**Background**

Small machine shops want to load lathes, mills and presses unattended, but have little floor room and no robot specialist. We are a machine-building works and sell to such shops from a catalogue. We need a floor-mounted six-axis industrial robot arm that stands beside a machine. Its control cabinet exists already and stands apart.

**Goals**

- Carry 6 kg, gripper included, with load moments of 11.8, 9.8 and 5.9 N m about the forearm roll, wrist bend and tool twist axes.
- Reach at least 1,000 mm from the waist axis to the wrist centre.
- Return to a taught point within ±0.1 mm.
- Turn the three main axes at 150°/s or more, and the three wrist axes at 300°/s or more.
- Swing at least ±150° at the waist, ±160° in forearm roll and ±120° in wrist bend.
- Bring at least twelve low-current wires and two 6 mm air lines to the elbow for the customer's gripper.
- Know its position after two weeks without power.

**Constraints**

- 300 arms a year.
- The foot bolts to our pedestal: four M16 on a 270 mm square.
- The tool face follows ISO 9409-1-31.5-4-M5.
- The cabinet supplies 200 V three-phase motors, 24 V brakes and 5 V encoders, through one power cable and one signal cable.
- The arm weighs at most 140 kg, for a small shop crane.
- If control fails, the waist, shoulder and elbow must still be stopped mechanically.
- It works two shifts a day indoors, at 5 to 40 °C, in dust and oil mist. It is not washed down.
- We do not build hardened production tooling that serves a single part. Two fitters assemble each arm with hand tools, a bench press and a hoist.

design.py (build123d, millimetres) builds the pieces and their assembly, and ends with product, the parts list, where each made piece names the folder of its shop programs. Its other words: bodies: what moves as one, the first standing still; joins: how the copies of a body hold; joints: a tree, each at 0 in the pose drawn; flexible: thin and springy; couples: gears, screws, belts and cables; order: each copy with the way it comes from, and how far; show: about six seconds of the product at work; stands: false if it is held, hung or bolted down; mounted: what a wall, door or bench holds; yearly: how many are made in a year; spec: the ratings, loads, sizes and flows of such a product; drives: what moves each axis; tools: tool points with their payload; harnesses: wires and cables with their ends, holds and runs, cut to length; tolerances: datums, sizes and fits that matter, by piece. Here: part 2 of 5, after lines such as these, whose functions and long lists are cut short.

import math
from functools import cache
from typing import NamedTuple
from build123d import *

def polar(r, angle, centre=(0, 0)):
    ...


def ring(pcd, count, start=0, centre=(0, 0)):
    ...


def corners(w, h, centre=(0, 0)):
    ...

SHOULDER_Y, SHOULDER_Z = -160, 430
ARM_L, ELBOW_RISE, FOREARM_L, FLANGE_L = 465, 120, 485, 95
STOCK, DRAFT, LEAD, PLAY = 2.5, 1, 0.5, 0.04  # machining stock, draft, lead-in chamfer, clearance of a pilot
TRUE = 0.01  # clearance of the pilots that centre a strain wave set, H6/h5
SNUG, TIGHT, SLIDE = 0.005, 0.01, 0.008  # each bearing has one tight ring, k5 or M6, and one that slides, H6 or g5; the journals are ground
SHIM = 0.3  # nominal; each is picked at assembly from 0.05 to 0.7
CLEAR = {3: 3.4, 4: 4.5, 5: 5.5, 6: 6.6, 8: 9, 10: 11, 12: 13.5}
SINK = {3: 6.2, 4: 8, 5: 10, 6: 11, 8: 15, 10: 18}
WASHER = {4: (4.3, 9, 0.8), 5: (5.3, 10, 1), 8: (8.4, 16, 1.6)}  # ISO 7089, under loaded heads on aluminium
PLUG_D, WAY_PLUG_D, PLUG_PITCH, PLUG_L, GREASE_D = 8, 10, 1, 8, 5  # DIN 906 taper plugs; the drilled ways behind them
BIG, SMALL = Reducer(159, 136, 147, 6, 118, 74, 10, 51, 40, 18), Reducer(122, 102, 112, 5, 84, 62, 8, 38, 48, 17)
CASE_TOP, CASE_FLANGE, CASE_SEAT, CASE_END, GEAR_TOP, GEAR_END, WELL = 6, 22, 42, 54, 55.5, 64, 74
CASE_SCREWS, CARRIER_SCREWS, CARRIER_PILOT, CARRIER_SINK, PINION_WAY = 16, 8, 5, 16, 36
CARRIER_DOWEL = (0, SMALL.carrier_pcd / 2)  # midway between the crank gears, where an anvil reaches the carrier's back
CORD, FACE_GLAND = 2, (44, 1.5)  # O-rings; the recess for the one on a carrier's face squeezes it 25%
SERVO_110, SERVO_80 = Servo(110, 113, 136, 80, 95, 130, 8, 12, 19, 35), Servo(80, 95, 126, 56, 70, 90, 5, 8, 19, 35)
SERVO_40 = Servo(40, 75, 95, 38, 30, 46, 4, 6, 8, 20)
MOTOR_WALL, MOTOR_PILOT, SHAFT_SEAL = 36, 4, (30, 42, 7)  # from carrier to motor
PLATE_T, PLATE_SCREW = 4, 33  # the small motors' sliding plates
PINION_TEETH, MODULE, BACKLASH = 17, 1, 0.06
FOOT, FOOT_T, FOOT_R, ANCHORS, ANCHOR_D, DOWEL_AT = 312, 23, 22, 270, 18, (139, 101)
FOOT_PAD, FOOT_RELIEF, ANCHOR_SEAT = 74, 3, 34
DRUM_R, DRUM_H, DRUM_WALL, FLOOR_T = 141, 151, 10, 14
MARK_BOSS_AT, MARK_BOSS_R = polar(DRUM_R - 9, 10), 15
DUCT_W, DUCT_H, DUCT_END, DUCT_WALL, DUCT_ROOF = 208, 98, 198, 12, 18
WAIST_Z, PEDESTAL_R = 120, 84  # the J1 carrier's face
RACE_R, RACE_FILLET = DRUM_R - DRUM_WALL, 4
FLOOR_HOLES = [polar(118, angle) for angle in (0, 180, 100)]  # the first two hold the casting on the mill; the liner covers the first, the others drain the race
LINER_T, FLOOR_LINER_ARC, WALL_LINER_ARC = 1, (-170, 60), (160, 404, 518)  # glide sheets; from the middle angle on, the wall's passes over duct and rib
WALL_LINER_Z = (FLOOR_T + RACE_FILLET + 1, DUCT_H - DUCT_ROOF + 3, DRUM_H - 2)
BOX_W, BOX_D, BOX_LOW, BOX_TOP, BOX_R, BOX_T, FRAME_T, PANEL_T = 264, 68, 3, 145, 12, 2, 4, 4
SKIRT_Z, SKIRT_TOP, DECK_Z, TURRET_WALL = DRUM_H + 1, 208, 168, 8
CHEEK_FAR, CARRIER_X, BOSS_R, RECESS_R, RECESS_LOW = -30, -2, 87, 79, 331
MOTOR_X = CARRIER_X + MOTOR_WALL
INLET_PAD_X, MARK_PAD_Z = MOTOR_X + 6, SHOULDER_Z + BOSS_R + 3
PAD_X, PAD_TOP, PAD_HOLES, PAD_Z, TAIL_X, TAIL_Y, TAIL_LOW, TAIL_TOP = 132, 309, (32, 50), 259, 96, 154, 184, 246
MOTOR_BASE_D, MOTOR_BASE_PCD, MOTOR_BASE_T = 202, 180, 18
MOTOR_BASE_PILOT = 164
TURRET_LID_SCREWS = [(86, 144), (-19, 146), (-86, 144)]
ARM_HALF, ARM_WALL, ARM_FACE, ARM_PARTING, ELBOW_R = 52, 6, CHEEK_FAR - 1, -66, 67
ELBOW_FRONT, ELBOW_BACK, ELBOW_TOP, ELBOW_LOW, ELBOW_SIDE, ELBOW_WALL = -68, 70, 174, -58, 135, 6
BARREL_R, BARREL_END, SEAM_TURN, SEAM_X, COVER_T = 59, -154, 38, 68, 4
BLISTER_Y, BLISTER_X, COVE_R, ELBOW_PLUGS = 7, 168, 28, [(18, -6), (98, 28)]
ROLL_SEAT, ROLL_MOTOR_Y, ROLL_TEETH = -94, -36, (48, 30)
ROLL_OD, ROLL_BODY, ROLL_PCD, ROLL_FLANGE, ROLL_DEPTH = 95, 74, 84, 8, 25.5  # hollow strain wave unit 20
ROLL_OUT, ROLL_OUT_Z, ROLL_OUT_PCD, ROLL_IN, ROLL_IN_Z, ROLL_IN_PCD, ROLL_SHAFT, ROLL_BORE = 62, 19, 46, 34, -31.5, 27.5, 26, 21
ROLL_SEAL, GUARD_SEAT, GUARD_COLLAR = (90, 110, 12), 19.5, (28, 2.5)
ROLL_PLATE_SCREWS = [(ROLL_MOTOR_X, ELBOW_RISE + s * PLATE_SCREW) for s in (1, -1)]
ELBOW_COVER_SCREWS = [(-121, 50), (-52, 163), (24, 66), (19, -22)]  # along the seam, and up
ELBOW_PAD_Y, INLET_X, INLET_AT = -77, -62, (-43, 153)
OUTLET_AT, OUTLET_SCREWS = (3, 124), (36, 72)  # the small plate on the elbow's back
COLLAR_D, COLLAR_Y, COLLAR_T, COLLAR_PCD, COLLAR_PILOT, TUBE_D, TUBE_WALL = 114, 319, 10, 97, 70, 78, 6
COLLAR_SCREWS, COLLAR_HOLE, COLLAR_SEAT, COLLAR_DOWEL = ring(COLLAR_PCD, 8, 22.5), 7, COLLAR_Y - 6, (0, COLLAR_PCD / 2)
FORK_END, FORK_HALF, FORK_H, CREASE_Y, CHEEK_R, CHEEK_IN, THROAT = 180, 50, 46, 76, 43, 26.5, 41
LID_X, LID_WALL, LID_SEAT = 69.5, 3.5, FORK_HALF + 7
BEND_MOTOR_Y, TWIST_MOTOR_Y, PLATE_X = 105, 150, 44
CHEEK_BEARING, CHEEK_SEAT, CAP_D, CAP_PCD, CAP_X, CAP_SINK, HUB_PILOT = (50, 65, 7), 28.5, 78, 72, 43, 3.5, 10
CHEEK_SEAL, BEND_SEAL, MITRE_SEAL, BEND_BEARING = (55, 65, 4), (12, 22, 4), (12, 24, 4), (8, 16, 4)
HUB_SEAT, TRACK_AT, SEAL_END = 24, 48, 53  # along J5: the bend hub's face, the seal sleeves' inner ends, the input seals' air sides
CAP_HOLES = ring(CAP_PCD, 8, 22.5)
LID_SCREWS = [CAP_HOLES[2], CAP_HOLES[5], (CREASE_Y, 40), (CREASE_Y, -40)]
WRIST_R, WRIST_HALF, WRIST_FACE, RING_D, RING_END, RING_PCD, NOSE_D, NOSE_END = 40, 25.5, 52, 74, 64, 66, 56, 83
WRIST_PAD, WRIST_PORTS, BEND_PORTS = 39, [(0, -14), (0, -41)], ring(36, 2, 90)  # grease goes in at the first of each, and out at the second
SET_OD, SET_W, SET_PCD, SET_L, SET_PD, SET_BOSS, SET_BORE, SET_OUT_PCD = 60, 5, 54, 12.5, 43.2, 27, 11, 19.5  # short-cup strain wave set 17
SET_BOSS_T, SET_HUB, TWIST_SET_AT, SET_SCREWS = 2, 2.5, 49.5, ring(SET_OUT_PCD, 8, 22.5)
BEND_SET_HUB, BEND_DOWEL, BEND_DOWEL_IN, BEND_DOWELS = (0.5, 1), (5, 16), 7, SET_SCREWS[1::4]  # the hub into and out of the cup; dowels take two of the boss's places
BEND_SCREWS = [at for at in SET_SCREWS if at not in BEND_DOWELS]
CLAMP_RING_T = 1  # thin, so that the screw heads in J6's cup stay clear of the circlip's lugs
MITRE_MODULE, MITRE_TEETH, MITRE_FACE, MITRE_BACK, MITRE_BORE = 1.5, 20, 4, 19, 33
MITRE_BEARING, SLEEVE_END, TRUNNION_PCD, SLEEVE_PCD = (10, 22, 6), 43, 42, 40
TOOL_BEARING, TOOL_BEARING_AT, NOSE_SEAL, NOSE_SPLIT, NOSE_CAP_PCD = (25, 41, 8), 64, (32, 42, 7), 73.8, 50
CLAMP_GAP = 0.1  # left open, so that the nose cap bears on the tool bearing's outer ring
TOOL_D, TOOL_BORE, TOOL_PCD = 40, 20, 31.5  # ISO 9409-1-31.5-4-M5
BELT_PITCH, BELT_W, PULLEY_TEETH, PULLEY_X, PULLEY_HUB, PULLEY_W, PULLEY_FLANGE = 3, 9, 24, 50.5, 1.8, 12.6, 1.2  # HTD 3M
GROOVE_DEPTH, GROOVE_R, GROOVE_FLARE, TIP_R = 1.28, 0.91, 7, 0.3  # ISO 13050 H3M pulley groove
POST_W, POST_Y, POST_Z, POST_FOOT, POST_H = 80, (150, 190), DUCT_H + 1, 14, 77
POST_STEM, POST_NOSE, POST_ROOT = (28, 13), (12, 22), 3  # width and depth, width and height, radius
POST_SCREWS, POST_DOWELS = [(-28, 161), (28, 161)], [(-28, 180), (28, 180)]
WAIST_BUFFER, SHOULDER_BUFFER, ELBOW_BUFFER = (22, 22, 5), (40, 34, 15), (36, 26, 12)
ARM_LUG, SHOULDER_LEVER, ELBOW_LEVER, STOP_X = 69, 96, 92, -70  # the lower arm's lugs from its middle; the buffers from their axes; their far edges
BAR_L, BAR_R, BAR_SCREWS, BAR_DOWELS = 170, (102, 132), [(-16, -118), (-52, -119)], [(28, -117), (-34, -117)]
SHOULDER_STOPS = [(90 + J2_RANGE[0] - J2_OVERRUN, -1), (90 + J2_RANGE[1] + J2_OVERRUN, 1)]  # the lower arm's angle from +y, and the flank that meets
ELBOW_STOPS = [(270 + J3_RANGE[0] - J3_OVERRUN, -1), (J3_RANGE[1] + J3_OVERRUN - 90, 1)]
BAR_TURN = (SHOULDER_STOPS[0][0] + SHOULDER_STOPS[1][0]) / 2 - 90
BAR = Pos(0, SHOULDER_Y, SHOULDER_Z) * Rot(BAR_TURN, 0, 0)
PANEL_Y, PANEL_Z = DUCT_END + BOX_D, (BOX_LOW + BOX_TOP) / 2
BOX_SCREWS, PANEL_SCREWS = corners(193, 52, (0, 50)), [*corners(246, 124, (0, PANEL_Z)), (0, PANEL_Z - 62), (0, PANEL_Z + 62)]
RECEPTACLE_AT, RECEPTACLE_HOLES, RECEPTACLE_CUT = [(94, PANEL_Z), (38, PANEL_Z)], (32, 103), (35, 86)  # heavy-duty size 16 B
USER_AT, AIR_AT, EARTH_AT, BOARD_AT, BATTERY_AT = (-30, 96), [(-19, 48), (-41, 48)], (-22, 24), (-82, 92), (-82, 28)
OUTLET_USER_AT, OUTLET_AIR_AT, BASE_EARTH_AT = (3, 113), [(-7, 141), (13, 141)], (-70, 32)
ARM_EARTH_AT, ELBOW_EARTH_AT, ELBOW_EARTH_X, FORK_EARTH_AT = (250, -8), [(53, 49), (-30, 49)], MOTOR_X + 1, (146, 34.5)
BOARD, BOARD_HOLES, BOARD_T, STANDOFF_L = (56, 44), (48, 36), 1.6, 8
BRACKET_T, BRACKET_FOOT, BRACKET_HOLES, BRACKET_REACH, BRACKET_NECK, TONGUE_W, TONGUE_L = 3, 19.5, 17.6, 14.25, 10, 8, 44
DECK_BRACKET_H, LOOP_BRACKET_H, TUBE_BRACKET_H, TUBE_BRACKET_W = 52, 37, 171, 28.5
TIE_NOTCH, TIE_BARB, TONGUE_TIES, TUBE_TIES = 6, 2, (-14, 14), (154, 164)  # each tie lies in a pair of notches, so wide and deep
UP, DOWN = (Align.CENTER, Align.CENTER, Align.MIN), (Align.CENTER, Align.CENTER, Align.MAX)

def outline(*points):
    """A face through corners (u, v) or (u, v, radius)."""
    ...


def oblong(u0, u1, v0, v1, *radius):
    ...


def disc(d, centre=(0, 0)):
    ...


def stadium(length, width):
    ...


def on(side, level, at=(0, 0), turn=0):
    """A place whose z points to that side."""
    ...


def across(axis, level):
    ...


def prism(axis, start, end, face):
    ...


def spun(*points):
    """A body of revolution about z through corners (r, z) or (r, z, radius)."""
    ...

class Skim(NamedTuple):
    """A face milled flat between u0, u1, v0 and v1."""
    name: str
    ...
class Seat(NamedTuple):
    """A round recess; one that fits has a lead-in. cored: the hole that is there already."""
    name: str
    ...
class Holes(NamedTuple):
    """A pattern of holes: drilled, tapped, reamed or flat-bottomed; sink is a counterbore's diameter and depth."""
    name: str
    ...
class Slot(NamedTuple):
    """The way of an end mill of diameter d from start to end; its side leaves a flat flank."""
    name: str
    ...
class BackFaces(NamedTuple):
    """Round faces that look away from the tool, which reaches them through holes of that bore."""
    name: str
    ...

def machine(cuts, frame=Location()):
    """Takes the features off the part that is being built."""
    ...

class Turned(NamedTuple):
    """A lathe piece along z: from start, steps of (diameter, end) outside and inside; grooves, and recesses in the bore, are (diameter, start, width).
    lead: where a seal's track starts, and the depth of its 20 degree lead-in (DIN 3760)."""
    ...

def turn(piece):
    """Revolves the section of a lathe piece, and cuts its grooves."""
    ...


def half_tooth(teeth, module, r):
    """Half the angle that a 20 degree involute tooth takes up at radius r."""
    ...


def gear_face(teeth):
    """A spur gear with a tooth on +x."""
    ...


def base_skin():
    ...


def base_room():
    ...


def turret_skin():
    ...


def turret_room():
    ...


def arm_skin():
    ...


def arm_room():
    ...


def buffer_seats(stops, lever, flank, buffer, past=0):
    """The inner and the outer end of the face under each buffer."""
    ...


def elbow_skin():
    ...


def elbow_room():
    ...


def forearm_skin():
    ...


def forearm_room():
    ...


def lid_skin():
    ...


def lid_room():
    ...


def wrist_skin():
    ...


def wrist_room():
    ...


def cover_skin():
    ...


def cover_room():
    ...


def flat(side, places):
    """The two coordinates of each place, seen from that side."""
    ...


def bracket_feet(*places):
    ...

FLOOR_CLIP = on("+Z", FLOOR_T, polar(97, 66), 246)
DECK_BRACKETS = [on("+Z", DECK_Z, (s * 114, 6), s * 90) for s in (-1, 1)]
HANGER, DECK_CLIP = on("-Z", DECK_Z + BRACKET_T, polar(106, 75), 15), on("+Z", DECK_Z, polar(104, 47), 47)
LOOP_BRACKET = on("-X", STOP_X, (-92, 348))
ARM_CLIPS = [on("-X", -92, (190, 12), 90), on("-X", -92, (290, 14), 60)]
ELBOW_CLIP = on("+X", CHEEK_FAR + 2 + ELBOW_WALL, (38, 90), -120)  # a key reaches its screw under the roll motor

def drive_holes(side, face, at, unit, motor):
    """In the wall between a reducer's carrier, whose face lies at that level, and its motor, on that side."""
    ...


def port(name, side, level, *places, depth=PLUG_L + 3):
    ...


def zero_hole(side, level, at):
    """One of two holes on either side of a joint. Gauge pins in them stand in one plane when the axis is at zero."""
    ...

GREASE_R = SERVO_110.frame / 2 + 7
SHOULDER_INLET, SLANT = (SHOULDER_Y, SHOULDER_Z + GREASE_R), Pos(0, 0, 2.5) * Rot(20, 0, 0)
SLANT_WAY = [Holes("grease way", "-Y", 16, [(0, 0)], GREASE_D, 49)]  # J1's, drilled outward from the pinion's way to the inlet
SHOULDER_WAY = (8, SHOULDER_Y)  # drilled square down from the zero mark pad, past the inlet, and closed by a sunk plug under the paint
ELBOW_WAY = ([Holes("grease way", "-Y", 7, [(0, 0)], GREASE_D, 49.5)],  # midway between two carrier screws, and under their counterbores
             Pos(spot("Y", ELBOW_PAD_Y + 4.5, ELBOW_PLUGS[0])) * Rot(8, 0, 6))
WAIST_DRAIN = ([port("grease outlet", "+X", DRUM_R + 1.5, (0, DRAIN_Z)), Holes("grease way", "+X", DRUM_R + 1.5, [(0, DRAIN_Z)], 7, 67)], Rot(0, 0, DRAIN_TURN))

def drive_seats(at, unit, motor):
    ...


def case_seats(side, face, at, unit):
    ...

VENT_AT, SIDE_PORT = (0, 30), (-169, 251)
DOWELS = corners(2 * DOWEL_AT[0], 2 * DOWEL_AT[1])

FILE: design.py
BASE_CUTS = [
    *[Skim("corner pads", "-Z", 0, (-FOOT / 2, FOOT / 2, y - 50, y + 50), STOCK) for y in ((FOOT_PAD - FOOT) / 2, (FOOT - FOOT_PAD) / 2)],
    Holes("floor holes", "-Z", FOOT_RELIEF, FLOOR_HOLES, 7, FLOOR_T),
    Seat("drum rim", "+Z", DRUM_H + STOCK, 2 * DRUM_R + 6, STOCK, cored=2 * (DRUM_R - DRUM_WALL)),
    Seat("zero mark boss", "+Z", DRUM_H + STOCK, 2 * MARK_BOSS_R + 4, STOCK, MARK_BOSS_AT),
    zero_hole("-X", -DRUM_R, (0, DRUM_H - 10)),
    Seat("pedestal top", "+Z", WAIST_Z - CASE_SEAT + STOCK, 2 * PEDESTAL_R + 2, STOCK, cored=BIG.pilot - 6),
    *case_seats("+Z", WAIST_Z, (0, 0), BIG),
    Holes("anchor holes", "-Z", 0, corners(ANCHORS, ANCHORS), ANCHOR_D, FOOT_T + 1),
    Holes("anchor spot faces", "+Z", FOOT_T, corners(ANCHORS, ANCHORS), ANCHOR_SEAT, 3, "flat"),
    Holes("dowel holes", "-Z", 0, DOWELS, 8, FOOT_T + 1, "ream"),
    Skim("stop post pad", "+Z", POST_Z, (-POST_W / 2 - 2, POST_W / 2 + 2, POST_Y[0] - 1, POST_Y[1] + 4), STOCK + 0.5),
    Holes("stop post screws", "+Z", POST_Z, POST_SCREWS, 10, DUCT_ROOF + 4, "tap"),
    Holes("stop post dowels", "+Z", POST_Z, POST_DOWELS, 8, 12, "ream"),
    Holes("clip screw", "+Z", FLOOR_T, flat("Z", [FLOOR_CLIP]), 4, 8, "tap"),
    Skim("duct end", "+Y", DUCT_END, (-110, 110, -5, DUCT_H + 5)),
    Holes("box screws", "+Y", DUCT_END, BOX_SCREWS, 5, 11, "tap"),
    Holes("earth screw", "+Y", DUCT_END, [BASE_EARTH_AT], 4, 8, "tap")]
TURRET_CUTS = [
    Seat("underside", "-Z", SKIRT_Z - STOCK, 2 * DRUM_R + 2, STOCK, cored=MOTOR_BASE_PILOT - 5),
    Seat("zero mark boss", "-Z", SKIRT_Z - STOCK, 2 * MARK_BOSS_R + 4, STOCK, MARK_BOSS_AT),
    zero_hole("-X", -DRUM_R, (0, SKIRT_Z + 9)),
    zero_hole("+Y", SHOULDER_Y + BOSS_R, (-10, SHOULDER_Z)),
    Seat("motor base pilot", "-Z", SKIRT_Z, MOTOR_BASE_PILOT, 5, fit=True, cored=MOTOR_BASE_PILOT - 5),
    Holes("motor base screws", "-Z", SKIRT_Z, ring(MOTOR_BASE_PCD, 8, 0), 8, DECK_Z - SKIRT_Z + 3, "tap"),
    Skim("far cheek", "-X", CHEEK_FAR, (-252, -63, PAD_TOP + 1, 522), STOCK),
    Skim("stop bar seat", "-X", CHEEK_FAR, (-192, -90, 268, PAD_TOP + 14), STOCK, 10),
    *drive_seats((SHOULDER_Y, SHOULDER_Z), BIG, SERVO_110),
    port("grease inlet", "+X", INLET_PAD_X, SHOULDER_INLET, depth=PLUG_L + 3 + INLET_PAD_X - MOTOR_X),
    Holes("way behind the inlet", "+X", INLET_PAD_X, [SHOULDER_INLET], GREASE_D, INLET_PAD_X - SHOULDER_WAY[0]),
    Holes("grease way", "+Z", MARK_PAD_Z, [SHOULDER_WAY], WAY_PLUG_D - PLUG_PITCH, MARK_PAD_Z - SHOULDER_Z - PINION_WAY / 2 + 1),
    Holes("grease way's plug", "+Z", MARK_PAD_Z, [SHOULDER_WAY], WAY_PLUG_D, PLUG_L + 3, "tap", pitch=PLUG_PITCH),
    Holes("stop bar screws", "-X", CHEEK_FAR, flat("X", [BAR * on("-X", 0, at) for at in BAR_SCREWS]), 12, 27, "tap"),
    Holes("stop bar dowels", "-X", CHEEK_FAR, flat("X", [BAR * on("-X", 0, at) for at in BAR_DOWELS]), 12, 20, "ream"),
    Holes("side port", "+X", 71, [SIDE_PORT], 10, 14, "tap"),
    *[cut for side, s in (("+X", 1), ("-X", -1)) for cut in (
        Skim("pad bosses", side, s * (PAD_X + 3), (-28, 28, PAD_Z - 38, PAD_Z + 38)),
        Holes("transport bracket holes", side, s * (PAD_X + 3), corners(*PAD_HOLES, (0, PAD_Z)), 8, 14, "tap"))],
    Holes("lid screws", "+Z", TAIL_TOP, TURRET_LID_SCREWS, 5, 11, "tap"),
    Holes("bracket screws", "+Z", DECK_Z, flat("Z", [*bracket_feet(HANGER, *DECK_BRACKETS), DECK_CLIP]), 4, 8, "tap")]
ARM_VENTS = [(-83, VENT_AT), (-85, (ARM_L + VENT_AT[0], VENT_AT[1]))]
ARM_CUTS = [
    *[cut for y, unit, r in ((0, BIG, BOSS_R), (ARM_L, SMALL, ELBOW_R)) for cut in (
        Skim("boss face", "+X", ARM_FACE, (y - r - 12, y + r + 12, -r - 3, r + 3), STOCK),
        Seat("room for the case flange", "+X", ARM_FACE, unit.flange + 2, ARM_FACE - CARRIER_X + CASE_SEAT, (y, 0), cored=unit.pilot - 4),
        *case_seats("+X", CARRIER_X, (y, 0), unit))],
    Seat("room for the crank gears", "+X", CARRIER_X - CASE_END - 1, SMALL.pilot - 0.5, GEAR_END - CASE_END + 3, (ARM_L, 0), cored=SMALL.pilot - 4),
    zero_hole("-Z", -BOSS_R, (-50, 0)),
    zero_hole("-Z", -ELBOW_R, (-50, ARM_L)),
    Holes("limit dog holes", "+X", ARM_FACE - 1, [(389, -38), (389, 38)], 6, 10, "tap"),
    *[port("grease vent", "-X", x, at) for x, at in ARM_VENTS],
    Holes("clip and earth screws", "-X", -92, [*flat("X", ARM_CLIPS), ARM_EARTH_AT], 4, 8, "tap")]
ARM_MARKS = [([Holes("angle mark", "+Z", BOSS_R, [(-40, 0)], 5, 1.2)], Rot(turn, 0, 0)) for turn in (30, 50, 70, 90, 110)]
ELBOW_CUTS = [
    Seat("boss rim", "-X", CHEEK_FAR - STOCK, 2 * ELBOW_R + 0.5, STOCK, cored=SMALL.flange - 2),
    *drive_seats((0, 0), SMALL, SERVO_80),
    Holes("carrier dowel", "-X", CARRIER_X, [CARRIER_DOWEL], 6, 8, "ream"),
    *[Slot("buffer seat", "-X", STOP_X - 1, *ends, 16, ELBOW_BUFFER[1] + 2) for ends in buffer_seats(ELBOW_STOPS, ELBOW_LEVER, ARM_HALF - 8, ELBOW_BUFFER, 4)],
    Holes("earth faces", "+X", MOTOR_X + STOCK, ELBOW_EARTH_AT, 15, MOTOR_X + STOCK - ELBOW_EARTH_X, "flat"),
    Holes("earth screws", "+X", ELBOW_EARTH_X, ELBOW_EARTH_AT, 4, 8, "tap"),
    zero_hole("+Y", ELBOW_BACK, (-12, 0)),
    zero_hole("-Z", 57, (0, BARREL_END + 22)),
    Seat("inlet face", "-X", INLET_X - STOCK, 38, STOCK, INLET_AT),
    Holes("cable gland", "-X", INLET_X, [INLET_AT], 25, 16, "tap", pitch=1.5),
    Holes("cable inlet", "-X", INLET_X, [INLET_AT], 22, 34),
    Holes("clip screw", "-X", CHEEK_FAR + 2, flat("X", [ELBOW_CLIP]), 4, 8, "tap"),
    Seat("barrel mouth", "-Y", BARREL_END - STOCK, 2 * BARREL_R + 4, STOCK, (0, ELBOW_RISE), cored=2 * (BARREL_R - ELBOW_WALL)),
    Seat("seal seat", "-Y", BARREL_END, ROLL_SEAL[1], ROLL_SEAL[2] + 1, (0, ELBOW_RISE), True, 2 * (BARREL_R - ELBOW_WALL)),
    Seat("roll unit face", "-Y", ROLL_SEAT - STOCK, ROLL_OD + 3, STOCK, (0, ELBOW_RISE), cored=ROLL_BODY - 5),
    Seat("roll unit pilot", "-Y", ROLL_SEAT, ROLL_BODY, 11, (0, ELBOW_RISE), True, ROLL_BODY - 5),
    Holes("roll unit screws", "-Y", ROLL_SEAT, ring(ROLL_PCD, 12, 0, (0, ELBOW_RISE)), 3, 11, "tap"),
    Skim("equipment pad", "-Y", ELBOW_PAD_Y, (0, 132, -32, 54), 11, 10),
    Holes("equipment holes", "-Y", ELBOW_PAD_Y, [(54, 26), (66, 35), (110, 38)], 6, 9, "tap"),
    Holes("small equipment holes", "-Y", ELBOW_PAD_Y, [(34, 45), (34, 10)], 4, 8, "tap"),
    port("grease inlet and spare port", "-Y", ELBOW_PAD_Y, *ELBOW_PLUGS),
    Holes("motor plate bosses", "+Y", ROLL_MOTOR_Y - PLATE_T + STOCK, ROLL_PLATE_SCREWS, 15, STOCK, "flat"),
    Holes("motor plate screws", "+Y", ROLL_MOTOR_Y - PLATE_T, ROLL_PLATE_SCREWS, 4, 9, "tap"),
    Skim("outlet pad", "+Y", ELBOW_BACK + 0.5, (-28, 44, 74, 172)),
    Holes("outlet plate screws", "+Y", ELBOW_BACK + 0.5, corners(*OUTLET_SCREWS, OUTLET_AT), 4, 8.5, "tap")]
SEAM = Rot(0, 0, SEAM_TURN)
SEAM_CUTS = [Skim("cover face", "+X", SEAM_X, (-150, 45, ELBOW_LOW - 6, ELBOW_TOP + 6)), Holes("cover screws", "+X", SEAM_X, ELBOW_COVER_SCREWS, 4, 9, "tap")]
COVER_CUTS = [SEAM_CUTS[0]._replace(side="-X"), Holes("screw pockets", "+X", SEAM_X + 34, ELBOW_COVER_SCREWS, SINK[4], 30, "flat"),
              Holes("screw holes", "+X", SEAM_X + 4, ELBOW_COVER_SCREWS, CLEAR[4], 5)]
FOREARM_CUTS = [
    *[cut for side, s, y in (("-X", -1, BEND_MOTOR_Y), ("+X", 1, TWIST_MOTOR_Y)) for cut in (
        Skim("cover face", side, s * FORK_HALF, (-CHEEK_R - 2, FORK_END + 2, -FORK_H - 2, FORK_H + 2)),
        Seat("room for the cap", side, s * FORK_HALF, CAP_D + 0.5, FORK_HALF - CAP_X, cored=CHEEK_BEARING[1] - 9),
        Seat("bearing seat", side, s * CAP_X, CHEEK_BEARING[1], CAP_X - CHEEK_IN + STOCK + 1, fit=True, cored=CHEEK_BEARING[1] - 9),
        Skim("motor plate pocket", side, s * PLATE_X, (81, FORK_END - 5, -40.5, 40.5), FORK_HALF - PLATE_X, 7),
        BackFaces("inside of the cheek", side, s * CHEEK_IN, [(0, 0)], 2 * CHEEK_R, STOCK, CHEEK_BEARING[1] - 1),
        Skim("motor window", side, s * (PLATE_X - 9), (86, 173, -29, 29), 9, 5),
        Holes("cap screws", side, s * CAP_X, CAP_HOLES, 3, 8, "tap"),
        Holes("cover screws", side, s * FORK_HALF, LID_SCREWS[2:], 3, 10, "tap"),
        Holes("motor plate screws", side, s * PLATE_X, [(y, PLATE_SCREW), (y, -PLATE_SCREW)], 4, 9.5, "tap"))],
    Seat("collar face", "+Y", COLLAR_Y + STOCK, COLLAR_D + 4, STOCK, cored=TUBE_D - 2 * TUBE_WALL),
    Seat("hub pilot", "+Y", COLLAR_Y, COLLAR_PILOT, 5, fit=True, cored=TUBE_D - 2 * TUBE_WALL),
    Holes("earth screw", "-X", -PLATE_X, [FORK_EARTH_AT], 4, 9.5, "tap"),
    zero_hole("-Z", -CHEEK_R, (36, 0)),
    Holes("collar dowel", "+Y", COLLAR_Y, [COLLAR_DOWEL], 5, 5.5, "ream"),
    Holes("collar screws", "+Y", COLLAR_Y, COLLAR_SCREWS, COLLAR_HOLE, COLLAR_T + 2),  # wide enough to pass the back-facing cutter
    BackFaces("collar screw seats", "+Y", COLLAR_SEAT, COLLAR_SCREWS, WASHER[5][1] + 0.6, 5, COLLAR_HOLE)]
WRIST_CUTS = [
    *[Seat("side face", side, s * RING_D / 2, 2 * CHEEK_R, RING_D / 2 - WRIST_HALF) for side, s in (("-X", -1), ("+X", 1))],
    Seat("hub face", "-X", -WRIST_HALF, 31, WRIST_HALF - HUB_SEAT),
    Holes("flexspline screws", "-X", -HUB_SEAT, [(y, -z) for y, z in BEND_SCREWS], 4, 12.5, "tap"),
    Holes("flexspline dowels", "-X", -HUB_SEAT, [(y, -z) for y, z in BEND_DOWELS], BEND_DOWEL[0], BEND_DOWEL_IN + 0.3, "ream"),
    Holes("hub pilot", "+X", -13, [(0, 0)], HUB_PILOT, 13, "ream"),
    Seat("trunnion bore", "+X", WRIST_HALF, MITRE_BORE, WRIST_HALF - 9.5, fit=True),
    Holes("trunnion screws", "+X", WRIST_HALF, ring(TRUNNION_PCD, 6, 30), 3, 7.5, "tap"),
    Seat("front face", "-Y", -WRIST_FACE - STOCK, RING_D + 4, STOCK),
    Seat("spline pilot", "-Y", -WRIST_FACE, SET_OD, 6, fit=True),
    Seat("room for the sleeve's flange", "-Y", 6 - WRIST_FACE, 47.5, WRIST_FACE - 3 - SLEEVE_END),
    Seat("sleeve bore", "-Y", 3 - SLEEVE_END, MITRE_BORE, SLEEVE_END - 12.5, fit=True),
    Holes("sleeve screws", "-Y", 3 - SLEEVE_END, ring(SLEEVE_PCD, 4, 45), 3, 8, "tap"),
    Holes("grease way", "-Y", 3 - SLEEVE_END, [(0, SLEEVE_PCD / 2)], CLEAR[3], 24),  # from the mitre gears to the twist set
    port("grease ports", "-Z", -WRIST_PAD, *WRIST_PORTS, depth=PLUG_L + 2),
    Holes("ways behind the ports", "-Z", -WRIST_PAD, WRIST_PORTS, GREASE_D, 17),
    zero_hole("-Z", -WRIST_R, (18, 0)),
    Holes("nose screws", "-Y", -WRIST_FACE, ring(RING_PCD, 12, 15), 3, 7.3, "tap")]


# ---- Castings and covers
def make_base():
    with BuildPart() as base:
        add(base_skin())
        add(base_room(), mode=Mode.SUBTRACT)
        machine(BASE_CUTS)
        machine(*WAIST_DRAIN)
    return base.part


def make_turret():
    with BuildPart() as turret:
        add(turret_skin())
        add(turret_room(), mode=Mode.SUBTRACT)
        machine(TURRET_CUTS)
    return turret.part


def make_lower_arm():
    with BuildPart() as arm:
        add(arm_skin())
        add(arm_room(), mode=Mode.SUBTRACT)
        machine(ARM_CUTS)
        for mark, frame in ARM_MARKS:
            machine(mark, frame)
    return arm.part


def make_elbow_housing():
    with BuildPart() as housing:
        add(elbow_skin())
        add(elbow_room(), mode=Mode.SUBTRACT)
        machine(ELBOW_CUTS)
        machine(*ELBOW_WAY)
        machine(SEAM_CUTS, SEAM)
    return housing.part


def make_elbow_cover():
    with BuildPart() as cover:
        add(cover_skin())
        add(cover_room(), mode=Mode.SUBTRACT)
        machine(COVER_CUTS, SEAM)
    return cover.part


def make_forearm():
    with BuildPart() as forearm:
        add(forearm_skin())
        add(forearm_room(), mode=Mode.SUBTRACT)
        machine(FOREARM_CUTS)
    return forearm.part


LID_CUTS = [Skim("rim", "-X", FORK_HALF, (-CHEEK_R - 2, FORK_END + 2, -FORK_H - 2, FORK_H + 2)),
            *[Seat("room for a pulley", "-X", LID_X - LID_WALL - 1.5, 34, 2, (y, 0)) for y in (0, BEND_MOTOR_Y, TWIST_MOTOR_Y)],
            Holes("screw holes", "+X", LID_SEAT + 1, LID_SCREWS, CLEAR[3], LID_SEAT - FORK_HALF + 2, sink=(8, 1))]


def make_side_cover():
    with BuildPart() as cover:
        add(lid_skin())
        add(lid_room(), mode=Mode.SUBTRACT)
        machine(LID_CUTS)
    return cover.part


def make_wrist_body():
    with BuildPart() as wrist:
        add(wrist_skin())
        add(wrist_room(), mode=Mode.SUBTRACT)
        machine(WRIST_CUTS)
    return wrist.part


# ---- Turned pieces
CHEEK_OUT, BEND_SET_AT, TOOL_BEARING_END = CHEEK_SEAT + CHEEK_BEARING[2], CAP_X - SET_W, TOOL_BEARING_AT + TOOL_BEARING[2]
BEND_CUP, TWIST_CUP = CAP_X - SET_L, TWIST_SET_AT + SET_L  # the flexsplines' output faces
BEND_SEAT = CHEEK_IN + CHEEK_SEAL[2] + 0.1  # the bend hub's bearing lies behind the cheek's seal
BEND_OUT = BEND_SEAT + CHEEK_BEARING[2]
HUB_FLOOR, HUB_FACE = ROLL_OUT_Z + 8, FOREARM_L - COLLAR_Y + ROLL_SEAT
MITRE_SEATS = [(MITRE_BEARING[1], MITRE_BACK + MITRE_BEARING[2]), (19, SLEEVE_END - MITRE_BEARING[2]), (MITRE_BEARING[1], SLEEVE_END)]
SHAFT_END, SMALL_KEY, PULLEY_KEY, PINION_KEY = PLATE_X + SERVO_40.shaft_l, (2, 6), (3, 8), (6, 16)  # every pulley takes the 40-frame servo's key
PULLEY_MID, PITCH_LINE = PULLEY_HUB + PULLEY_W / 2, 0.38  # the belt's cords lie that far above the teeth
PULLEY_KEYWAY, PINION_KEYWAY, PINION_KEY_AT = SERVO_40.shaft / 2 + 1.4, SERVO_110.shaft / 2 + 2.8, -15

MOTOR_BASE = Turned(-CARRIER_PILOT, [(134, MOTOR_WALL - MOTOR_BASE_T), (MOTOR_BASE_D, SKIRT_Z - WAIST_Z), (MOTOR_BASE_PILOT - 3 * PLAY, MOTOR_WALL)],
                    [(BIG.carrier, 0), FACE_GLAND, (PINION_WAY, 23), (SHAFT_SEAL[1], MOTOR_WALL - MOTOR_PILOT - 1), (SERVO_110.pilot, MOTOR_WALL)])
MOTOR_BASE_CUTS = [*drive_holes("+Z", 0, (0, 0), BIG, SERVO_110), port("grease inlet", "+Z", MOTOR_WALL, (0, GREASE_R)),
                   Holes("turret screws", "-Z", MOTOR_WALL - MOTOR_BASE_T, ring(MOTOR_BASE_PCD, 8), CLEAR[8], MOTOR_BASE_T, sink=(SINK[8], 8))]
PINION = Turned(-GEAR_END - 1, [(MODULE * (PINION_TEETH + 2), 1 - GEAR_TOP), (14, -3), (SHAFT_SEAL[0], 30)], [(CLEAR[6], 1), (SERVO_110.shaft, 30)], edge=0.3, recesses=[(25.6, 8.5, 3)],
                lead=(-3, 1.4))
ROLL_HUB = Turned(ROLL_OUT_Z - 3, [(ROLL_SEAL[0], HUB_FACE - 11), (COLLAR_D, HUB_FACE), (COLLAR_PILOT - PLAY, HUB_FACE + 4)],
                  [(ROLL_OUT, ROLL_OUT_Z), (GUARD_SEAT, HUB_FLOOR - GUARD_COLLAR[1]), (GUARD_COLLAR[0], HUB_FLOOR), (62, HUB_FACE + 4)], lead=(ROLL_OUT_Z - 3, 2.4))
ROLL_HUB_CUTS = [Holes("output screws", "-Z", ROLL_OUT_Z, ring(ROLL_OUT_PCD, 8, 22.5), CLEAR[4], 9), Holes("collar screws", "+Z", HUB_FACE, COLLAR_SCREWS, 5, 13, "tap"),
                 Holes("collar dowel", "+Z", HUB_FACE, [COLLAR_DOWEL], 5, 7, "ream"), zero_hole("-Y", -COLLAR_D / 2, (0, HUB_FACE - 5.5))]
GUARD_TUBE = Turned(-52, [(18.5, ROLL_OUT_Z), (GUARD_SEAT + 0.08, HUB_FLOOR - GUARD_COLLAR[1]), (GUARD_COLLAR[0] - 0.4, HUB_FLOOR - 0.1)],
                    [(15, HUB_FLOOR - 0.1)], edge=0.4)  # the tube bracket's foot traps its collar
ROLL_PULLEY = Turned(-49, [(ROLL_TEETH[0] * BELT_PITCH / math.pi - 2 * PITCH_LINE, -38), (40, ROLL_IN_Z + 2)], [(35, ROLL_IN_Z - 5), (ROLL_BORE, ROLL_IN_Z), (ROLL_IN, ROLL_IN_Z + 2)], edge=0.3)
ROLL_PULLEY_CUTS = [Holes("input screws", "+Z", ROLL_IN_Z, ring(ROLL_IN_PCD, 6), CLEAR[3], 6)]
# Each cheek's bearing lies between the shoulder of hub or trunnion and the cap or retainer
BEND_HUB = Turned(HUB_SEAT - 8, [(HUB_PILOT - TRUE, HUB_SEAT), (30, WRIST_HALF + 0.3), (CHEEK_SEAL[0], BEND_SEAT), (CHEEK_BEARING[0] + TIGHT, BEND_OUT)],
                  [(0, BEND_CUP - 3.6), (9, BEND_CUP - 3), (SET_BORE - TIGHT, BEND_CUP), (45, BEND_OUT)], edge=0.3, lead=(WRIST_HALF + 0.3, 1))
BEND_HUB_CUTS = [Holes("flexspline screws", "+Z", BEND_CUP, BEND_SCREWS, CLEAR[4], 8), Holes("flexspline dowels", "+Z", BEND_CUP, BEND_DOWELS, BEND_DOWEL[0], 8, "ream")]
BEND_CAP = Turned(BEND_OUT, [(CHEEK_BEARING[1] - TRUE, CAP_X), (CAP_D, FORK_HALF), (BEND_SEAL[1] + 5, SEAL_END)],
                  [(SET_OD, CAP_X), (46, CAP_X + 1), (BEND_BEARING[1] - TIGHT, TRACK_AT), (14, SEAL_END - BEND_SEAL[2]), (BEND_SEAL[1], SEAL_END)], edge=0.3)
RETAINER = Turned(CHEEK_OUT + SHIM, BEND_CAP.outside[:2], [(SET_OD, FORK_HALF)], edge=0.3)  # its shim preloads both cheek bearings by 0.03 to 0.08
CAP_SCREWS = [at for at in CAP_HOLES if at not in LID_SCREWS]
RETAINER_CUTS = [Holes("cap screws", "+Z", FORK_HALF, CAP_SCREWS, CLEAR[3], 7.5, sink=(7, CAP_SINK)), Holes("cover screws", "+Z", FORK_HALF, LID_SCREWS[:2], CLEAR[3], 7.5)]
BEND_CAP_CUTS = [*RETAINER_CUTS, Holes("spline screws", "+Z", FORK_HALF, ring(SET_PCD, 6), CLEAR[3], 7.5, sink=(SINK[3], CAP_SINK)),
                 port("grease ports", "+Z", FORK_HALF, *BEND_PORTS, depth=PLUG_L)]
BEND_SHAFT = Turned(BEND_CUP - 3, [(5 - SLIDE, BEND_CUP + 2.4), (6.5, BEND_SET_AT - 1.7), (11, BEND_SET_AT + 0.3 - BEND_SET_HUB[0]), (8 - SLIDE, SHAFT_END)], edge=0.3)  # a shim on its small end leaves 0.05 to 0.1 of end play between its two bearings
TRACK_END = PULLEY_X + PULLEY_HUB + PULLEY_FLANGE
SEAL_SLEEVE = Turned(TRACK_AT, [(BEND_SEAL[0], TRACK_END)], [(SERVO_40.shaft + 0.025, TRACK_END)], edge=0.2, lead=(TRACK_AT, 0.55))  # the hard track of an input seal, and its pulley's shoulder
TRUNNION = Turned(MITRE_BACK + 1, [(MITRE_BORE - TRUE, WRIST_HALF), (54, CHEEK_SEAT), (CHEEK_BEARING[0] + TIGHT, CHEEK_OUT + 1.5), (30, SEAL_END)],
                  [*MITRE_SEATS[:2], (MITRE_BEARING[1], SEAL_END - MITRE_SEAL[2]), (MITRE_SEAL[1], SEAL_END)], edge=0.3)
TRUNNION_CUTS = [Holes("wrist screws", "+Z", CHEEK_OUT + 1.5, ring(TRUNNION_PCD, 6, 30), CLEAR[3], 12)]
GEAR_SLEEVE = Turned(MITRE_BACK + 1, [(MITRE_BORE - TRUE, SLEEVE_END - 3), (46.5, SLEEVE_END)], MITRE_SEATS, edge=0.3)
GEAR_SLEEVE_CUTS = [Holes("wrist screws and grease way", "+Z", SLEEVE_END, [*ring(SLEEVE_PCD, 4, 45), (0, SLEEVE_PCD / 2)], CLEAR[3], 3.5)]
NOSE = Turned(WRIST_FACE, [(RING_D, RING_END), (NOSE_D, NOSE_SPLIT - CLAMP_GAP)],
              [(SET_OD, TWIST_SET_AT + SET_W), (45, TWIST_CUP - 0.2), (37, TOOL_BEARING_AT), (TOOL_BEARING[1], NOSE_SPLIT - CLAMP_GAP)], edge=0.3)
NOSE_SINK, NOSE_CAP_SINK = 2.5, 5
NOSE_CUTS = [Holes("spline screws", "-Z", TWIST_SET_AT + SET_W, ring(SET_PCD, 6, 30), 3, 6, "tap"),
             Holes("cap screws", "-Z", TWIST_SET_AT + SET_W, ring(NOSE_CAP_PCD, 6), CLEAR[3], 20, sink=(SINK[3], NOSE_CAP_SINK)),
             Holes("nose screws", "+Z", RING_END, ring(RING_PCD, 12, 15), CLEAR[3], RING_END - WRIST_FACE + 1, sink=(SINK[3], NOSE_SINK)),
             zero_hole("-Y", -RING_D / 2, (0, RING_END - 5))]

NOSE_CAP = Turned(TOOL_BEARING_END, [(TOOL_BEARING[1] - PLAY, NOSE_SPLIT), (NOSE_D, NOSE_END)], [(36, NOSE_END - NOSE_SEAL[2]), (NOSE_SEAL[1], NOSE_END)], edge=0.3)  # clamps the outer ring
NOSE_CAP_CUTS = [Holes("cap screws", "-Z", NOSE_SPLIT, ring(NOSE_CAP_PCD, 6), 3, 6.5, "tap")]
# The spacer ring seats flat on the journal's end. A shim on the shoulder brings the bearing's inner ring flush with that face, or up to 0.01 proud.
TOOL_FLANGE = Turned(TWIST_CUP - 1.8, [(SET_BORE - TRUE, TOOL_BEARING_AT), (TOOL_BEARING[0] + SNUG, TOOL_BEARING_END + SHIM), (NOSE_SEAL[0], NOSE_END + 0.5), (TOOL_D, FLANGE_L)],
                     [(0, FLANGE_L - 6), (TOOL_BORE, FLANGE_L)], lead=(TOOL_BEARING_END + SHIM, 1.4))
TOOL_FLANGE_CUTS = [Holes("flexspline screws", "-Z", TOOL_BEARING_AT, SET_SCREWS, 3, 7, "tap"),
                    Holes("tool screws", "+Z", FLANGE_L, ring(TOOL_PCD, 4, 45), 5, 7, "tap"), Holes("tool dowel", "+Z", FLANGE_L, [polar(TOOL_PCD / 2, 90)], 5, 6, "ream"),
                    zero_hole("-Y", -TOOL_D / 2, (0, NOSE_END + 5))]
MITRE_CONE = MITRE_MODULE * MITRE_TEETH / 2 / math.sin(math.radians(45))
MITRE_TIP = math.tan(math.radians(45) + math.atan(MITRE_MODULE / MITRE_CONE))  # radius over distance from the apex
MITRE_R = MITRE_MODULE * (MITRE_TEETH / 2 + math.cos(math.radians(45)))
MITRE_TOE = round(MITRE_R / MITRE_TIP * (1 - MITRE_FACE / MITRE_CONE), 1)
MITRE_STEPS = [(2 * MITRE_R, 16.2), (13.5, MITRE_BACK - SHIM), (MITRE_BEARING[0] + SNUG, TWIST_SET_AT - SET_HUB)]
MITRE_GROOVE = (9.6, SLEEVE_END + SHIM - 0.1, 1.1)  # the circlip bears on its far wall
DRIVING_MITRE = Turned(MITRE_TOE, [*MITRE_STEPS[:2], (MITRE_STEPS[2][0], TRACK_AT), (8, SHAFT_END)], [(21, 12.6), (0, SHAFT_END)], [MITRE_GROOVE], 0.3)
DRIVEN_MITRE = Turned(MITRE_TOE, [*MITRE_STEPS, (8, 56.5)], [(21, 12.6), (0, 56.5)], [MITRE_GROOVE, (7.6, TWIST_SET_AT + SET_W - 0.3, 0.9)], 0.3)
BEND_KEY_AT, TWIST_KEY_AT, PULLEY_KEY_AT = BEND_SET_AT + 2.9, TWIST_SET_AT + 1.1, PULLEY_X + PULLEY_MID


def turned(piece, cuts=()):
    with BuildPart() as part:
        turn(piece)
        machine(cuts)
    return part.part


def key_place(shaft, key, z):
    """A key's underside, in its seat on the +x side of a shaft."""
    return on("+X", shaft / 2 - 0.6 * key[0], (0, z), 90)


def make_key(width, length):
    with BuildPart() as key:  # DIN 6885 A
        with BuildSketch():
            SlotOverall(length, width)
        extrude(amount=width)
    return key.part


def cut_teeth(teeth, start, end):
    add(prism("Z", start, end, disc(MODULE * (teeth + 6)) - gear_face(teeth)), mode=Mode.SUBTRACT)


def make_motor_base():
    with BuildPart() as base:
        turn(MOTOR_BASE)
        machine(MOTOR_BASE_CUTS)
        machine(SLANT_WAY, SLANT)
    return base.part


def make_input_pinion():
    with BuildPart() as pinion:
        turn(PINION)
        add(prism("Z", -GEAR_TOP, 1 - GEAR_TOP, disc(PINION.outside[0][0]) - disc(CLEAR[6])))  # the neck is plunged, and the bore's floor drilled, without chamfers
        add(prism("Z", 0, 1, disc(SERVO_110.shaft) - disc(CLEAR[6])))
        cut_teeth(PINION_TEETH, PINION.start, PINION.outside[0][1])
        add(prism("Z", 11, 31, oblong(0, PINION_KEYWAY, -PINION_KEY[0] / 2, PINION_KEY[0] / 2)), mode=Mode.SUBTRACT)  # DIN 6885 keyway
    return pinion.part


def make_roll_hub():
    return turned(ROLL_HUB, ROLL_HUB_CUTS)


def make_guard_tube():
    return turned(GUARD_TUBE)


def pitch_radius(teeth):
    return teeth * BELT_PITCH / (2 * math.pi)


def pulley_face(teeth):
    """An HTD pulley with a tooth on +x. Each groove has a round bottom and flared flanks, which run into the tips by a radius."""
    tips = pitch_radius(teeth) - PITCH_LINE
    centre = (tips - GROOVE_DEPTH + GROOVE_R, 0)
    low = polar(GROOVE_R, 90 + GROOVE_FLARE, centre)
    high = polar(GROOVE_DEPTH, GROOVE_FLARE, low)
    with BuildSketch(mode=Mode.PRIVATE) as groove:
        with BuildLine():
            ThreePointArc(low, (tips - GROOVE_DEPTH, 0), (low[0], -low[1]))
            Polyline((low[0], -low[1]), (high[0], -high[1]), high, low)
        make_face()
    with BuildSketch(mode=Mode.PRIVATE) as wheel:
        add(Rot(0, 0, 180 / teeth) * disc(2 * tips))
        with PolarLocations(0, teeth, 180 / teeth):
            add(groove.sketch, mode=Mode.SUBTRACT)
        fillet([v for v in wheel.vertices() if math.hypot(v.X, v.Y) > tips - 0.01], TIP_R)
    return wheel.face()


def cut_grooves(teeth, start, end):
    add(prism("Z", start, end, disc(2 * pitch_radius(teeth) + 1) - pulley_face(teeth)), mode=Mode.SUBTRACT)


def make_roll_pulley():
    (tips, end), (hub, _) = ROLL_PULLEY.outside
    with BuildPart() as pulley:
        turn(ROLL_PULLEY)
        machine(ROLL_PULLEY_CUTS)
        add(prism("Z", ROLL_PULLEY.start, end, disc(tips) - disc(hub)))  # the tips are those of the toothed bar
        cut_grooves(ROLL_TEETH[0], ROLL_PULLEY.start, end)
    return pulley.part


def make_bend_hub():
    return turned(BEND_HUB, BEND_HUB_CUTS)


def make_bend_cap():
    return turned(BEND_CAP, BEND_CAP_CUTS)


def make_bearing_retainer():
    return turned(RETAINER, RETAINER_CUTS)


def make_bend_shaft():
    with BuildPart() as shaft:
        turn(BEND_SHAFT)
        add(key_place(8, PULLEY_KEY, PULLEY_KEY_AT) * make_key(*PULLEY_KEY), mode=Mode.SUBTRACT)
        add(key_place(8, SMALL_KEY, BEND_KEY_AT) * make_key(*SMALL_KEY), mode=Mode.SUBTRACT)
    return shaft.part


def make_seal_sleeve():
    return turned(SEAL_SLEEVE)


def make_trunnion():
    return turned(TRUNNION, TRUNNION_CUTS)


def make_gear_sleeve():
    return turned(GEAR_SLEEVE, GEAR_SLEEVE_CUTS)


def mitre_flank(z):
    """One flank of the tooth gap that lies on +x, from root to beyond the tip, at z from the apex."""
    teeth, flank = 2 * MITRE_CONE / MITRE_MODULE, []
    for height in (-1.2, -0.8, -0.3, 0.2, 0.7, 1.3):
        cone = math.radians(45) + math.atan(height * MITRE_MODULE / MITRE_CONE)
        gap = (180 / teeth - half_tooth(teeth, MITRE_MODULE, MITRE_CONE + height * MITRE_MODULE)) * teeth / MITRE_TEETH
        flank.append(polar(z * math.tan(cone), gap + 0.15))
    return flank


def cut_mitre_teeth():
    add(spun((10 * MITRE_TIP, 10), (20, 10), (20, 20 / MITRE_TIP)), mode=Mode.SUBTRACT)
    gap = Solid.make_loft([Wire.make_polygon([(x, s * y, z) for s in (1, -1) for x, y in mitre_flank(z)[::s]]) for z in (10, 17)], ruled=True)
    with PolarLocations(0, MITRE_TEETH):
        add(gap, mode=Mode.SUBTRACT)


def make_driving_mitre_gear():
    with BuildPart() as gear:
        turn(DRIVING_MITRE)
        cut_mitre_teeth()
        add(key_place(8, PULLEY_KEY, PULLEY_KEY_AT) * make_key(*PULLEY_KEY), mode=Mode.SUBTRACT)
    return gear.part


def make_driven_mitre_gear():
    with BuildPart() as gear:
        turn(DRIVEN_MITRE)
        cut_mitre_teeth()
        add(key_place(8, SMALL_KEY, TWIST_KEY_AT) * make_key(*SMALL_KEY), mode=Mode.SUBTRACT)
    return gear.part


def make_nose():
    return turned(NOSE, NOSE_CUTS)


def make_nose_cap():
    return turned(NOSE_CAP, NOSE_CAP_CUTS)


def make_tool_flange():
    return turned(TOOL_FLANGE, TOOL_FLANGE_CUTS)


# ---- Stops
POST_NECK = POST_Y[0] + POST_STEM[1]
POST_CUTS = [Skim("way for the lug", "+Y", POST_NECK, (-POST_STEM[0] / 2 - POST_ROOT, POST_STEM[0] / 2 + POST_ROOT, POST_FOOT + POST_ROOT + 1, POST_H - POST_NOSE[1]), POST_Y[1] - POST_NECK),
             *[Slot("side of the nose", "+Z", POST_H, (s * (POST_NOSE[0] / 2 + 5), POST_Y[1] + 7), (s * (POST_NOSE[0] / 2 + 5), POST_NECK + 5), 10, POST_NOSE[1] + 1) for s in (1, -1)],
             Holes("screws", "-Z", 0, POST_SCREWS, CLEAR[10], POST_FOOT + 1), Holes("dowels", "-Z", 0, POST_DOWELS, 8, POST_FOOT + 1, "ream")]
BAR_STOPS = [(angle - BAR_TURN, side) for angle, side in SHOULDER_STOPS]
BAR_CUTS = [Holes("screws", "-X", STOP_X, BAR_SCREWS, CLEAR[12], CHEEK_FAR - STOP_X + 1), Holes("dowels", "+X", CHEEK_FAR, BAR_DOWELS, 12, 21, "ream"),
            Holes("loop bracket screws", "-X", STOP_X, flat("X", bracket_feet(BAR.inverse() * LOOP_BRACKET)), 4, 8, "tap")]
BAR_SEATS = [([Skim("buffer seat", "+Z", -ARM_LUG - SHOULDER_BUFFER[2], (STOP_X, CHEEK_FAR, *sorted((-side * 62, -side * 125))), 15)], (angle + 90) % 180 - 90) for angle, side in BAR_STOPS]


def make_stop_post():
    half = [(POST_W / 2, 0), (POST_W / 2, POST_FOOT), (POST_STEM[0] / 2, POST_FOOT, POST_ROOT), (POST_STEM[0] / 2, POST_H)]
    with BuildPart() as post:
        add(prism("Y", *POST_Y, outline(*half, *[(-x, *rest) for x, *rest in half[::-1]])))
        machine(POST_CUTS)
    return post.part


def make_stop_bar():
    with BuildPart() as bar:
        add(prism("X", STOP_X, CHEEK_FAR, oblong(-BAR_L / 2, BAR_L / 2, -BAR_R[1], -BAR_R[0])))
        machine(BAR_CUTS)
        for seat, slope in BAR_SEATS:
            machine(seat, Rot(slope, 0, 0))
    return bar.part


def rubber_pad(length, width, thickness):
    with BuildPart() as pad:
        with BuildSketch():
            RectangleRounded(width, length, 2)
        extrude(amount=thickness)
    return pad.part


def make_waist_buffer():
    return rubber_pad(*WAIST_BUFFER)


def make_shoulder_buffer():
    return rubber_pad(*SHOULDER_BUFFER)


def make_elbow_buffer():
    return rubber_pad(*ELBOW_BUFFER)


# ---- Sheet metal
def plate(face, thickness, *holes):
    """A flat piece; each of holes is a diameter and its places."""
    with BuildPart() as part:
        extrude(face, amount=thickness)
        for d, places in holes:
            with Locations(*places):
                Hole(d / 2)
    return part.part


def box_section(inset=0, low=BOX_LOW):
    half = BOX_W / 2 - inset
    return outline((-half, low), (half, low), (half, BOX_TOP - inset, BOX_R - inset), (-half, BOX_TOP - inset, BOX_R - inset))


BOX_VENT, BOX_VENTS = (10, 2.5), [(DUCT_END + BOX_D / 2 + s * 3.5, 51) for s in (-1, 1)]  # a pair of upright slots


def make_box_shell():
    with BuildPart() as shell:
        add(prism("Y", DUCT_END, PANEL_Y, box_section()))
        add(prism("Y", DUCT_END, PANEL_Y, box_section(BOX_T, 0)), mode=Mode.SUBTRACT)
        with Locations(*[on("+X", BOX_W / 2, at, 90) for at in BOX_VENTS]):
            add(prism("Z", 0, -2 * BOX_T, stadium(*BOX_VENT)), mode=Mode.SUBTRACT)
    return shell.part


def box_front_face(low=BOX_LOW):
    return box_section(BOX_T + 0.1, low) - oblong(-84, 84, 20, DUCT_H - DUCT_ROOF + 2, 10)


def make_box_front():
    y, z, t = DUCT_END, BOX_LOW, BOX_T
    with BuildPart() as front:  # its lower leg is the box's floor
        add(prism("X", -BOX_W / 2, BOX_W / 2, outline((y, BOX_TOP), (y, z, 2 * t), (PANEL_Y - FRAME_T, z), (PANEL_Y - FRAME_T, z + t), (y + t, z + t, t), (y + t, BOX_TOP))))
        add(prism("Y", y, PANEL_Y, box_front_face()), mode=Mode.INTERSECT)
        with Locations(*[on("-Y", y, at) for at in BOX_SCREWS]):
            Hole(CLEAR[5] / 2, 2 * t)
    return front.part


def make_box_frame():
    return plate(box_section(BOX_T + 0.1) - oblong(-118, 118, PANEL_Z - 56, PANEL_Z + 56, 4), FRAME_T, (4, PANEL_SCREWS))


RECEPTACLE_SCREWS = [hole for at in RECEPTACLE_AT for hole in corners(*RECEPTACLE_HOLES, at)]


def make_connector_plate():
    face = box_section(1, BOX_LOW + 1) - [outline(*[(*p, 2) for p in corners(*RECEPTACLE_CUT, at)]) for at in RECEPTACLE_AT]
    return plate(face, PANEL_T, (CLEAR[4], PANEL_SCREWS), (4, [*RECEPTACLE_SCREWS, EARTH_AT, BATTERY_AT]), (20.2, [USER_AT]), (12.2, AIR_AT), (4.2, corners(*BOARD_HOLES, BOARD_AT)))


def make_outlet_plate():
    face = outline(*[(*p, 4) for p in corners(48, 84, OUTLET_AT)])
    return plate(face, PANEL_T, (CLEAR[4], corners(*OUTLET_SCREWS, OUTLET_AT)), (20.2, [OUTLET_USER_AT]), (12.2, OUTLET_AIR_AT))


def make_turret_lid():
    return plate(outline((-TAIL_X, 72, 2), (TAIL_X, 72, 2), (TAIL_X, TAIL_Y + 1, 8), (-TAIL_X, TAIL_Y + 1, 8)), BOX_T, (CLEAR[5], TURRET_LID_SCREWS))


def make_motor_plate():
    with BuildPart() as part:  # its slots set the belt's tension
        with BuildSketch():
            RectangleRounded(43, 2 * PLATE_SCREW + 12, 6)
            with Locations((0, PLATE_SCREW), (0, -PLATE_SCREW)):
                SlotOverall(8, CLEAR[4], mode=Mode.SUBTRACT)
        extrude(amount=PLATE_T)
        Hole(SERVO_40.pilot / 2 + 0.15)
        with PolarLocations(SERVO_40.pcd / 2, 2, 45):
            Hole(SERVO_40.screw / 2)
    return part.part


def make_clamp_ring():
    return plate(disc(SET_BOSS), CLAMP_RING_T, (9, [(0, 0)]), (CLEAR[3], SET_SCREWS))


def make_spacer_ring():
    return plate(disc(29.5), TOOL_BEARING_AT - TWIST_CUP, (SET_BORE + 0.4, [(0, 0)]), (CLEAR[3], SET_SCREWS))


def tie_notch(middle, edge, inward):
    """The corners of a notch in an edge, as (along, across, radius)."""
    a, b, floor = middle - TIE_NOTCH / 2, middle + TIE_NOTCH / 2, edge + inward * TIE_BARB
    return [(a, edge, 0.5), (a, floor, 0.5), (b, floor, 0.5), (b, edge, 0.5)]


def bracket_leg(height, tongue):
    """Half the upright leg of a cable bracket, from its foot up: it tapers to a neck, with or without a cross tongue, and is notched for two ties."""
    w, neck, wide = (tongue or TUBE_BRACKET_W) / 2, BRACKET_NECK / 2, TONGUE_W + 2 * TIE_BARB
    if tongue:
        low, tie = height - wide, TONGUE_TIES[1]
        head = [(neck, low, 1), *tie_notch(tie, low, 1), (tongue / 2, low, 2), (tongue / 2, height, 2), *tie_notch(tie, height, -1)[::-1]]
    else:
        head = [(wide / 2, TUBE_TIES[0] - 12, 3), *[(x, z, r) for tie in TUBE_TIES for z, x, r in tie_notch(tie, wide / 2, -1)], (wide / 2, height, 2)]
    return [(w, 16, 3), *head]


def bracket(height, tongue):
    t, w, foot, half = BRACKET_T, tongue or TUBE_BRACKET_W, BRACKET_FOOT, bracket_leg(height, tongue)
    with BuildPart() as part:
        add(prism("X", -TONGUE_L, TONGUE_L, outline((0, height), (0, 0, 2 * t), (foot, 0), (foot, t), (t, t, t), (t, height))))
        add(prism("Y", 0, foot, outline((w / 2, 0), *half, *[(-x, z, r) for x, z, r in half[::-1]], (-w / 2, 0))), mode=Mode.INTERSECT)
        fillet(part.edges().filter_by(Axis.Z).group_by(Axis.Y)[-1], 3)
        with Locations(*bracket_feet(Location())):
            Hole(CLEAR[4] / 2, t)
    return part.part


def make_deck_bracket():
    return bracket(DECK_BRACKET_H, TONGUE_L)


def make_loop_bracket():
    return bracket(LOOP_BRACKET_H, TONGUE_L)


def make_tube_bracket():
    return bracket(TUBE_BRACKET_H, 0)


def make_floor_liner():
    with BuildPart() as liner:
        revolve(Plane.XZ * oblong(PEDESTAL_R + RACE_FILLET + 1, RACE_R - RACE_FILLET - 1, 0, LINER_T), Axis.Z, FLOOR_LINER_ARC[1] - FLOOR_LINER_ARC[0])
        fillet(liner.edges().filter_by(Axis.Z), 4)
    return liner.part


def make_wall_liner():
    (start, *ends), (*lows, top) = WALL_LINER_ARC, WALL_LINER_Z
    with BuildPart() as liner:
        for low, stop in zip(lows, ends):
            revolve(Plane.XZ * oblong(RACE_R - LINER_T, RACE_R, low, top), Axis.Z, stop - start)
    return liner.part


def make_battery_board():
    return plate(outline(*corners(*BOARD)), BOARD_T, (3.2, corners(*BOARD_HOLES)))


# ---- Bought units
def make_reducer_case(unit):
    bore, r, rim = unit.carrier / 2 + 0.3, (unit.pilot - PLAY) / 2, unit.flange / 2
    with BuildPart() as case:
        turn(Turned(-CASE_END, [(2 * r, -CASE_SEAT), (2 * rim, -CASE_FLANGE), (2 * r, -CASE_TOP)], [(2 * bore, -CASE_TOP)],
                    [(unit.pilot - 3.2, -CASE_SEAT - 6.4, 2.8)], recesses=[(2 * bore + 5, -20, 8), (2 * bore + 5, -42, 8)]))
        with PolarLocations(unit.case_pcd / 2, CASE_SCREWS, 11.25):
            Hole(CLEAR[unit.case_screw] / 2)
    return case.part


def crank_radius(unit):
    return MODULE * (PINION_TEETH + unit.gear_teeth) / 2


def make_reducer_carrier(unit):
    d = unit.carrier - PLAY
    with BuildPart() as carrier:
        turn(Turned(-CASE_END, [(d, -41.8), (d + 5, -34.2), (d, -19.8), (d + 5, -12.2), (d, 0)], [(24, -6), (34, 0)]))
        with PolarLocations(unit.carrier_pcd / 2, CARRIER_SCREWS, 22.5):
            Hole(unit.carrier_screw / 2, 19)
        if unit is SMALL:
            with Locations(CARRIER_DOWEL):
                Hole(3, 9)
        with Locations((0, 0, -CASE_END)), PolarLocations(crank_radius(unit), 2):
            Cylinder(8.1, 31, align=UP, mode=Mode.SUBTRACT)
    return carrier.part


def make_reducer_crank(unit):
    with BuildPart() as crank:
        extrude(across("Z", -GEAR_END) * gear_face(unit.gear_teeth), amount=GEAR_END - GEAR_TOP, dir=(0, 0, 1))
        with Locations((0, 0, -GEAR_END - 1.5)):
            Cylinder(8, 42, align=UP)
    return crank.part


def servo_sockets(motor):
    """Power and encoder socket: z is the way out."""
    if motor is SERVO_110:
        return on("+Y", motor.frame / 2 + 7, (0, motor.body - 22)), on("+Y", motor.cap / 2 + 6, (0, motor.length - 10.5))
    if motor is SERVO_80:
        return [on("+Y", motor.frame / 2 + 6, (0, z)) for z in (40, 68)]
    return [on("+Z", 26, (x, 23.2)) for x in (-7, 7)]
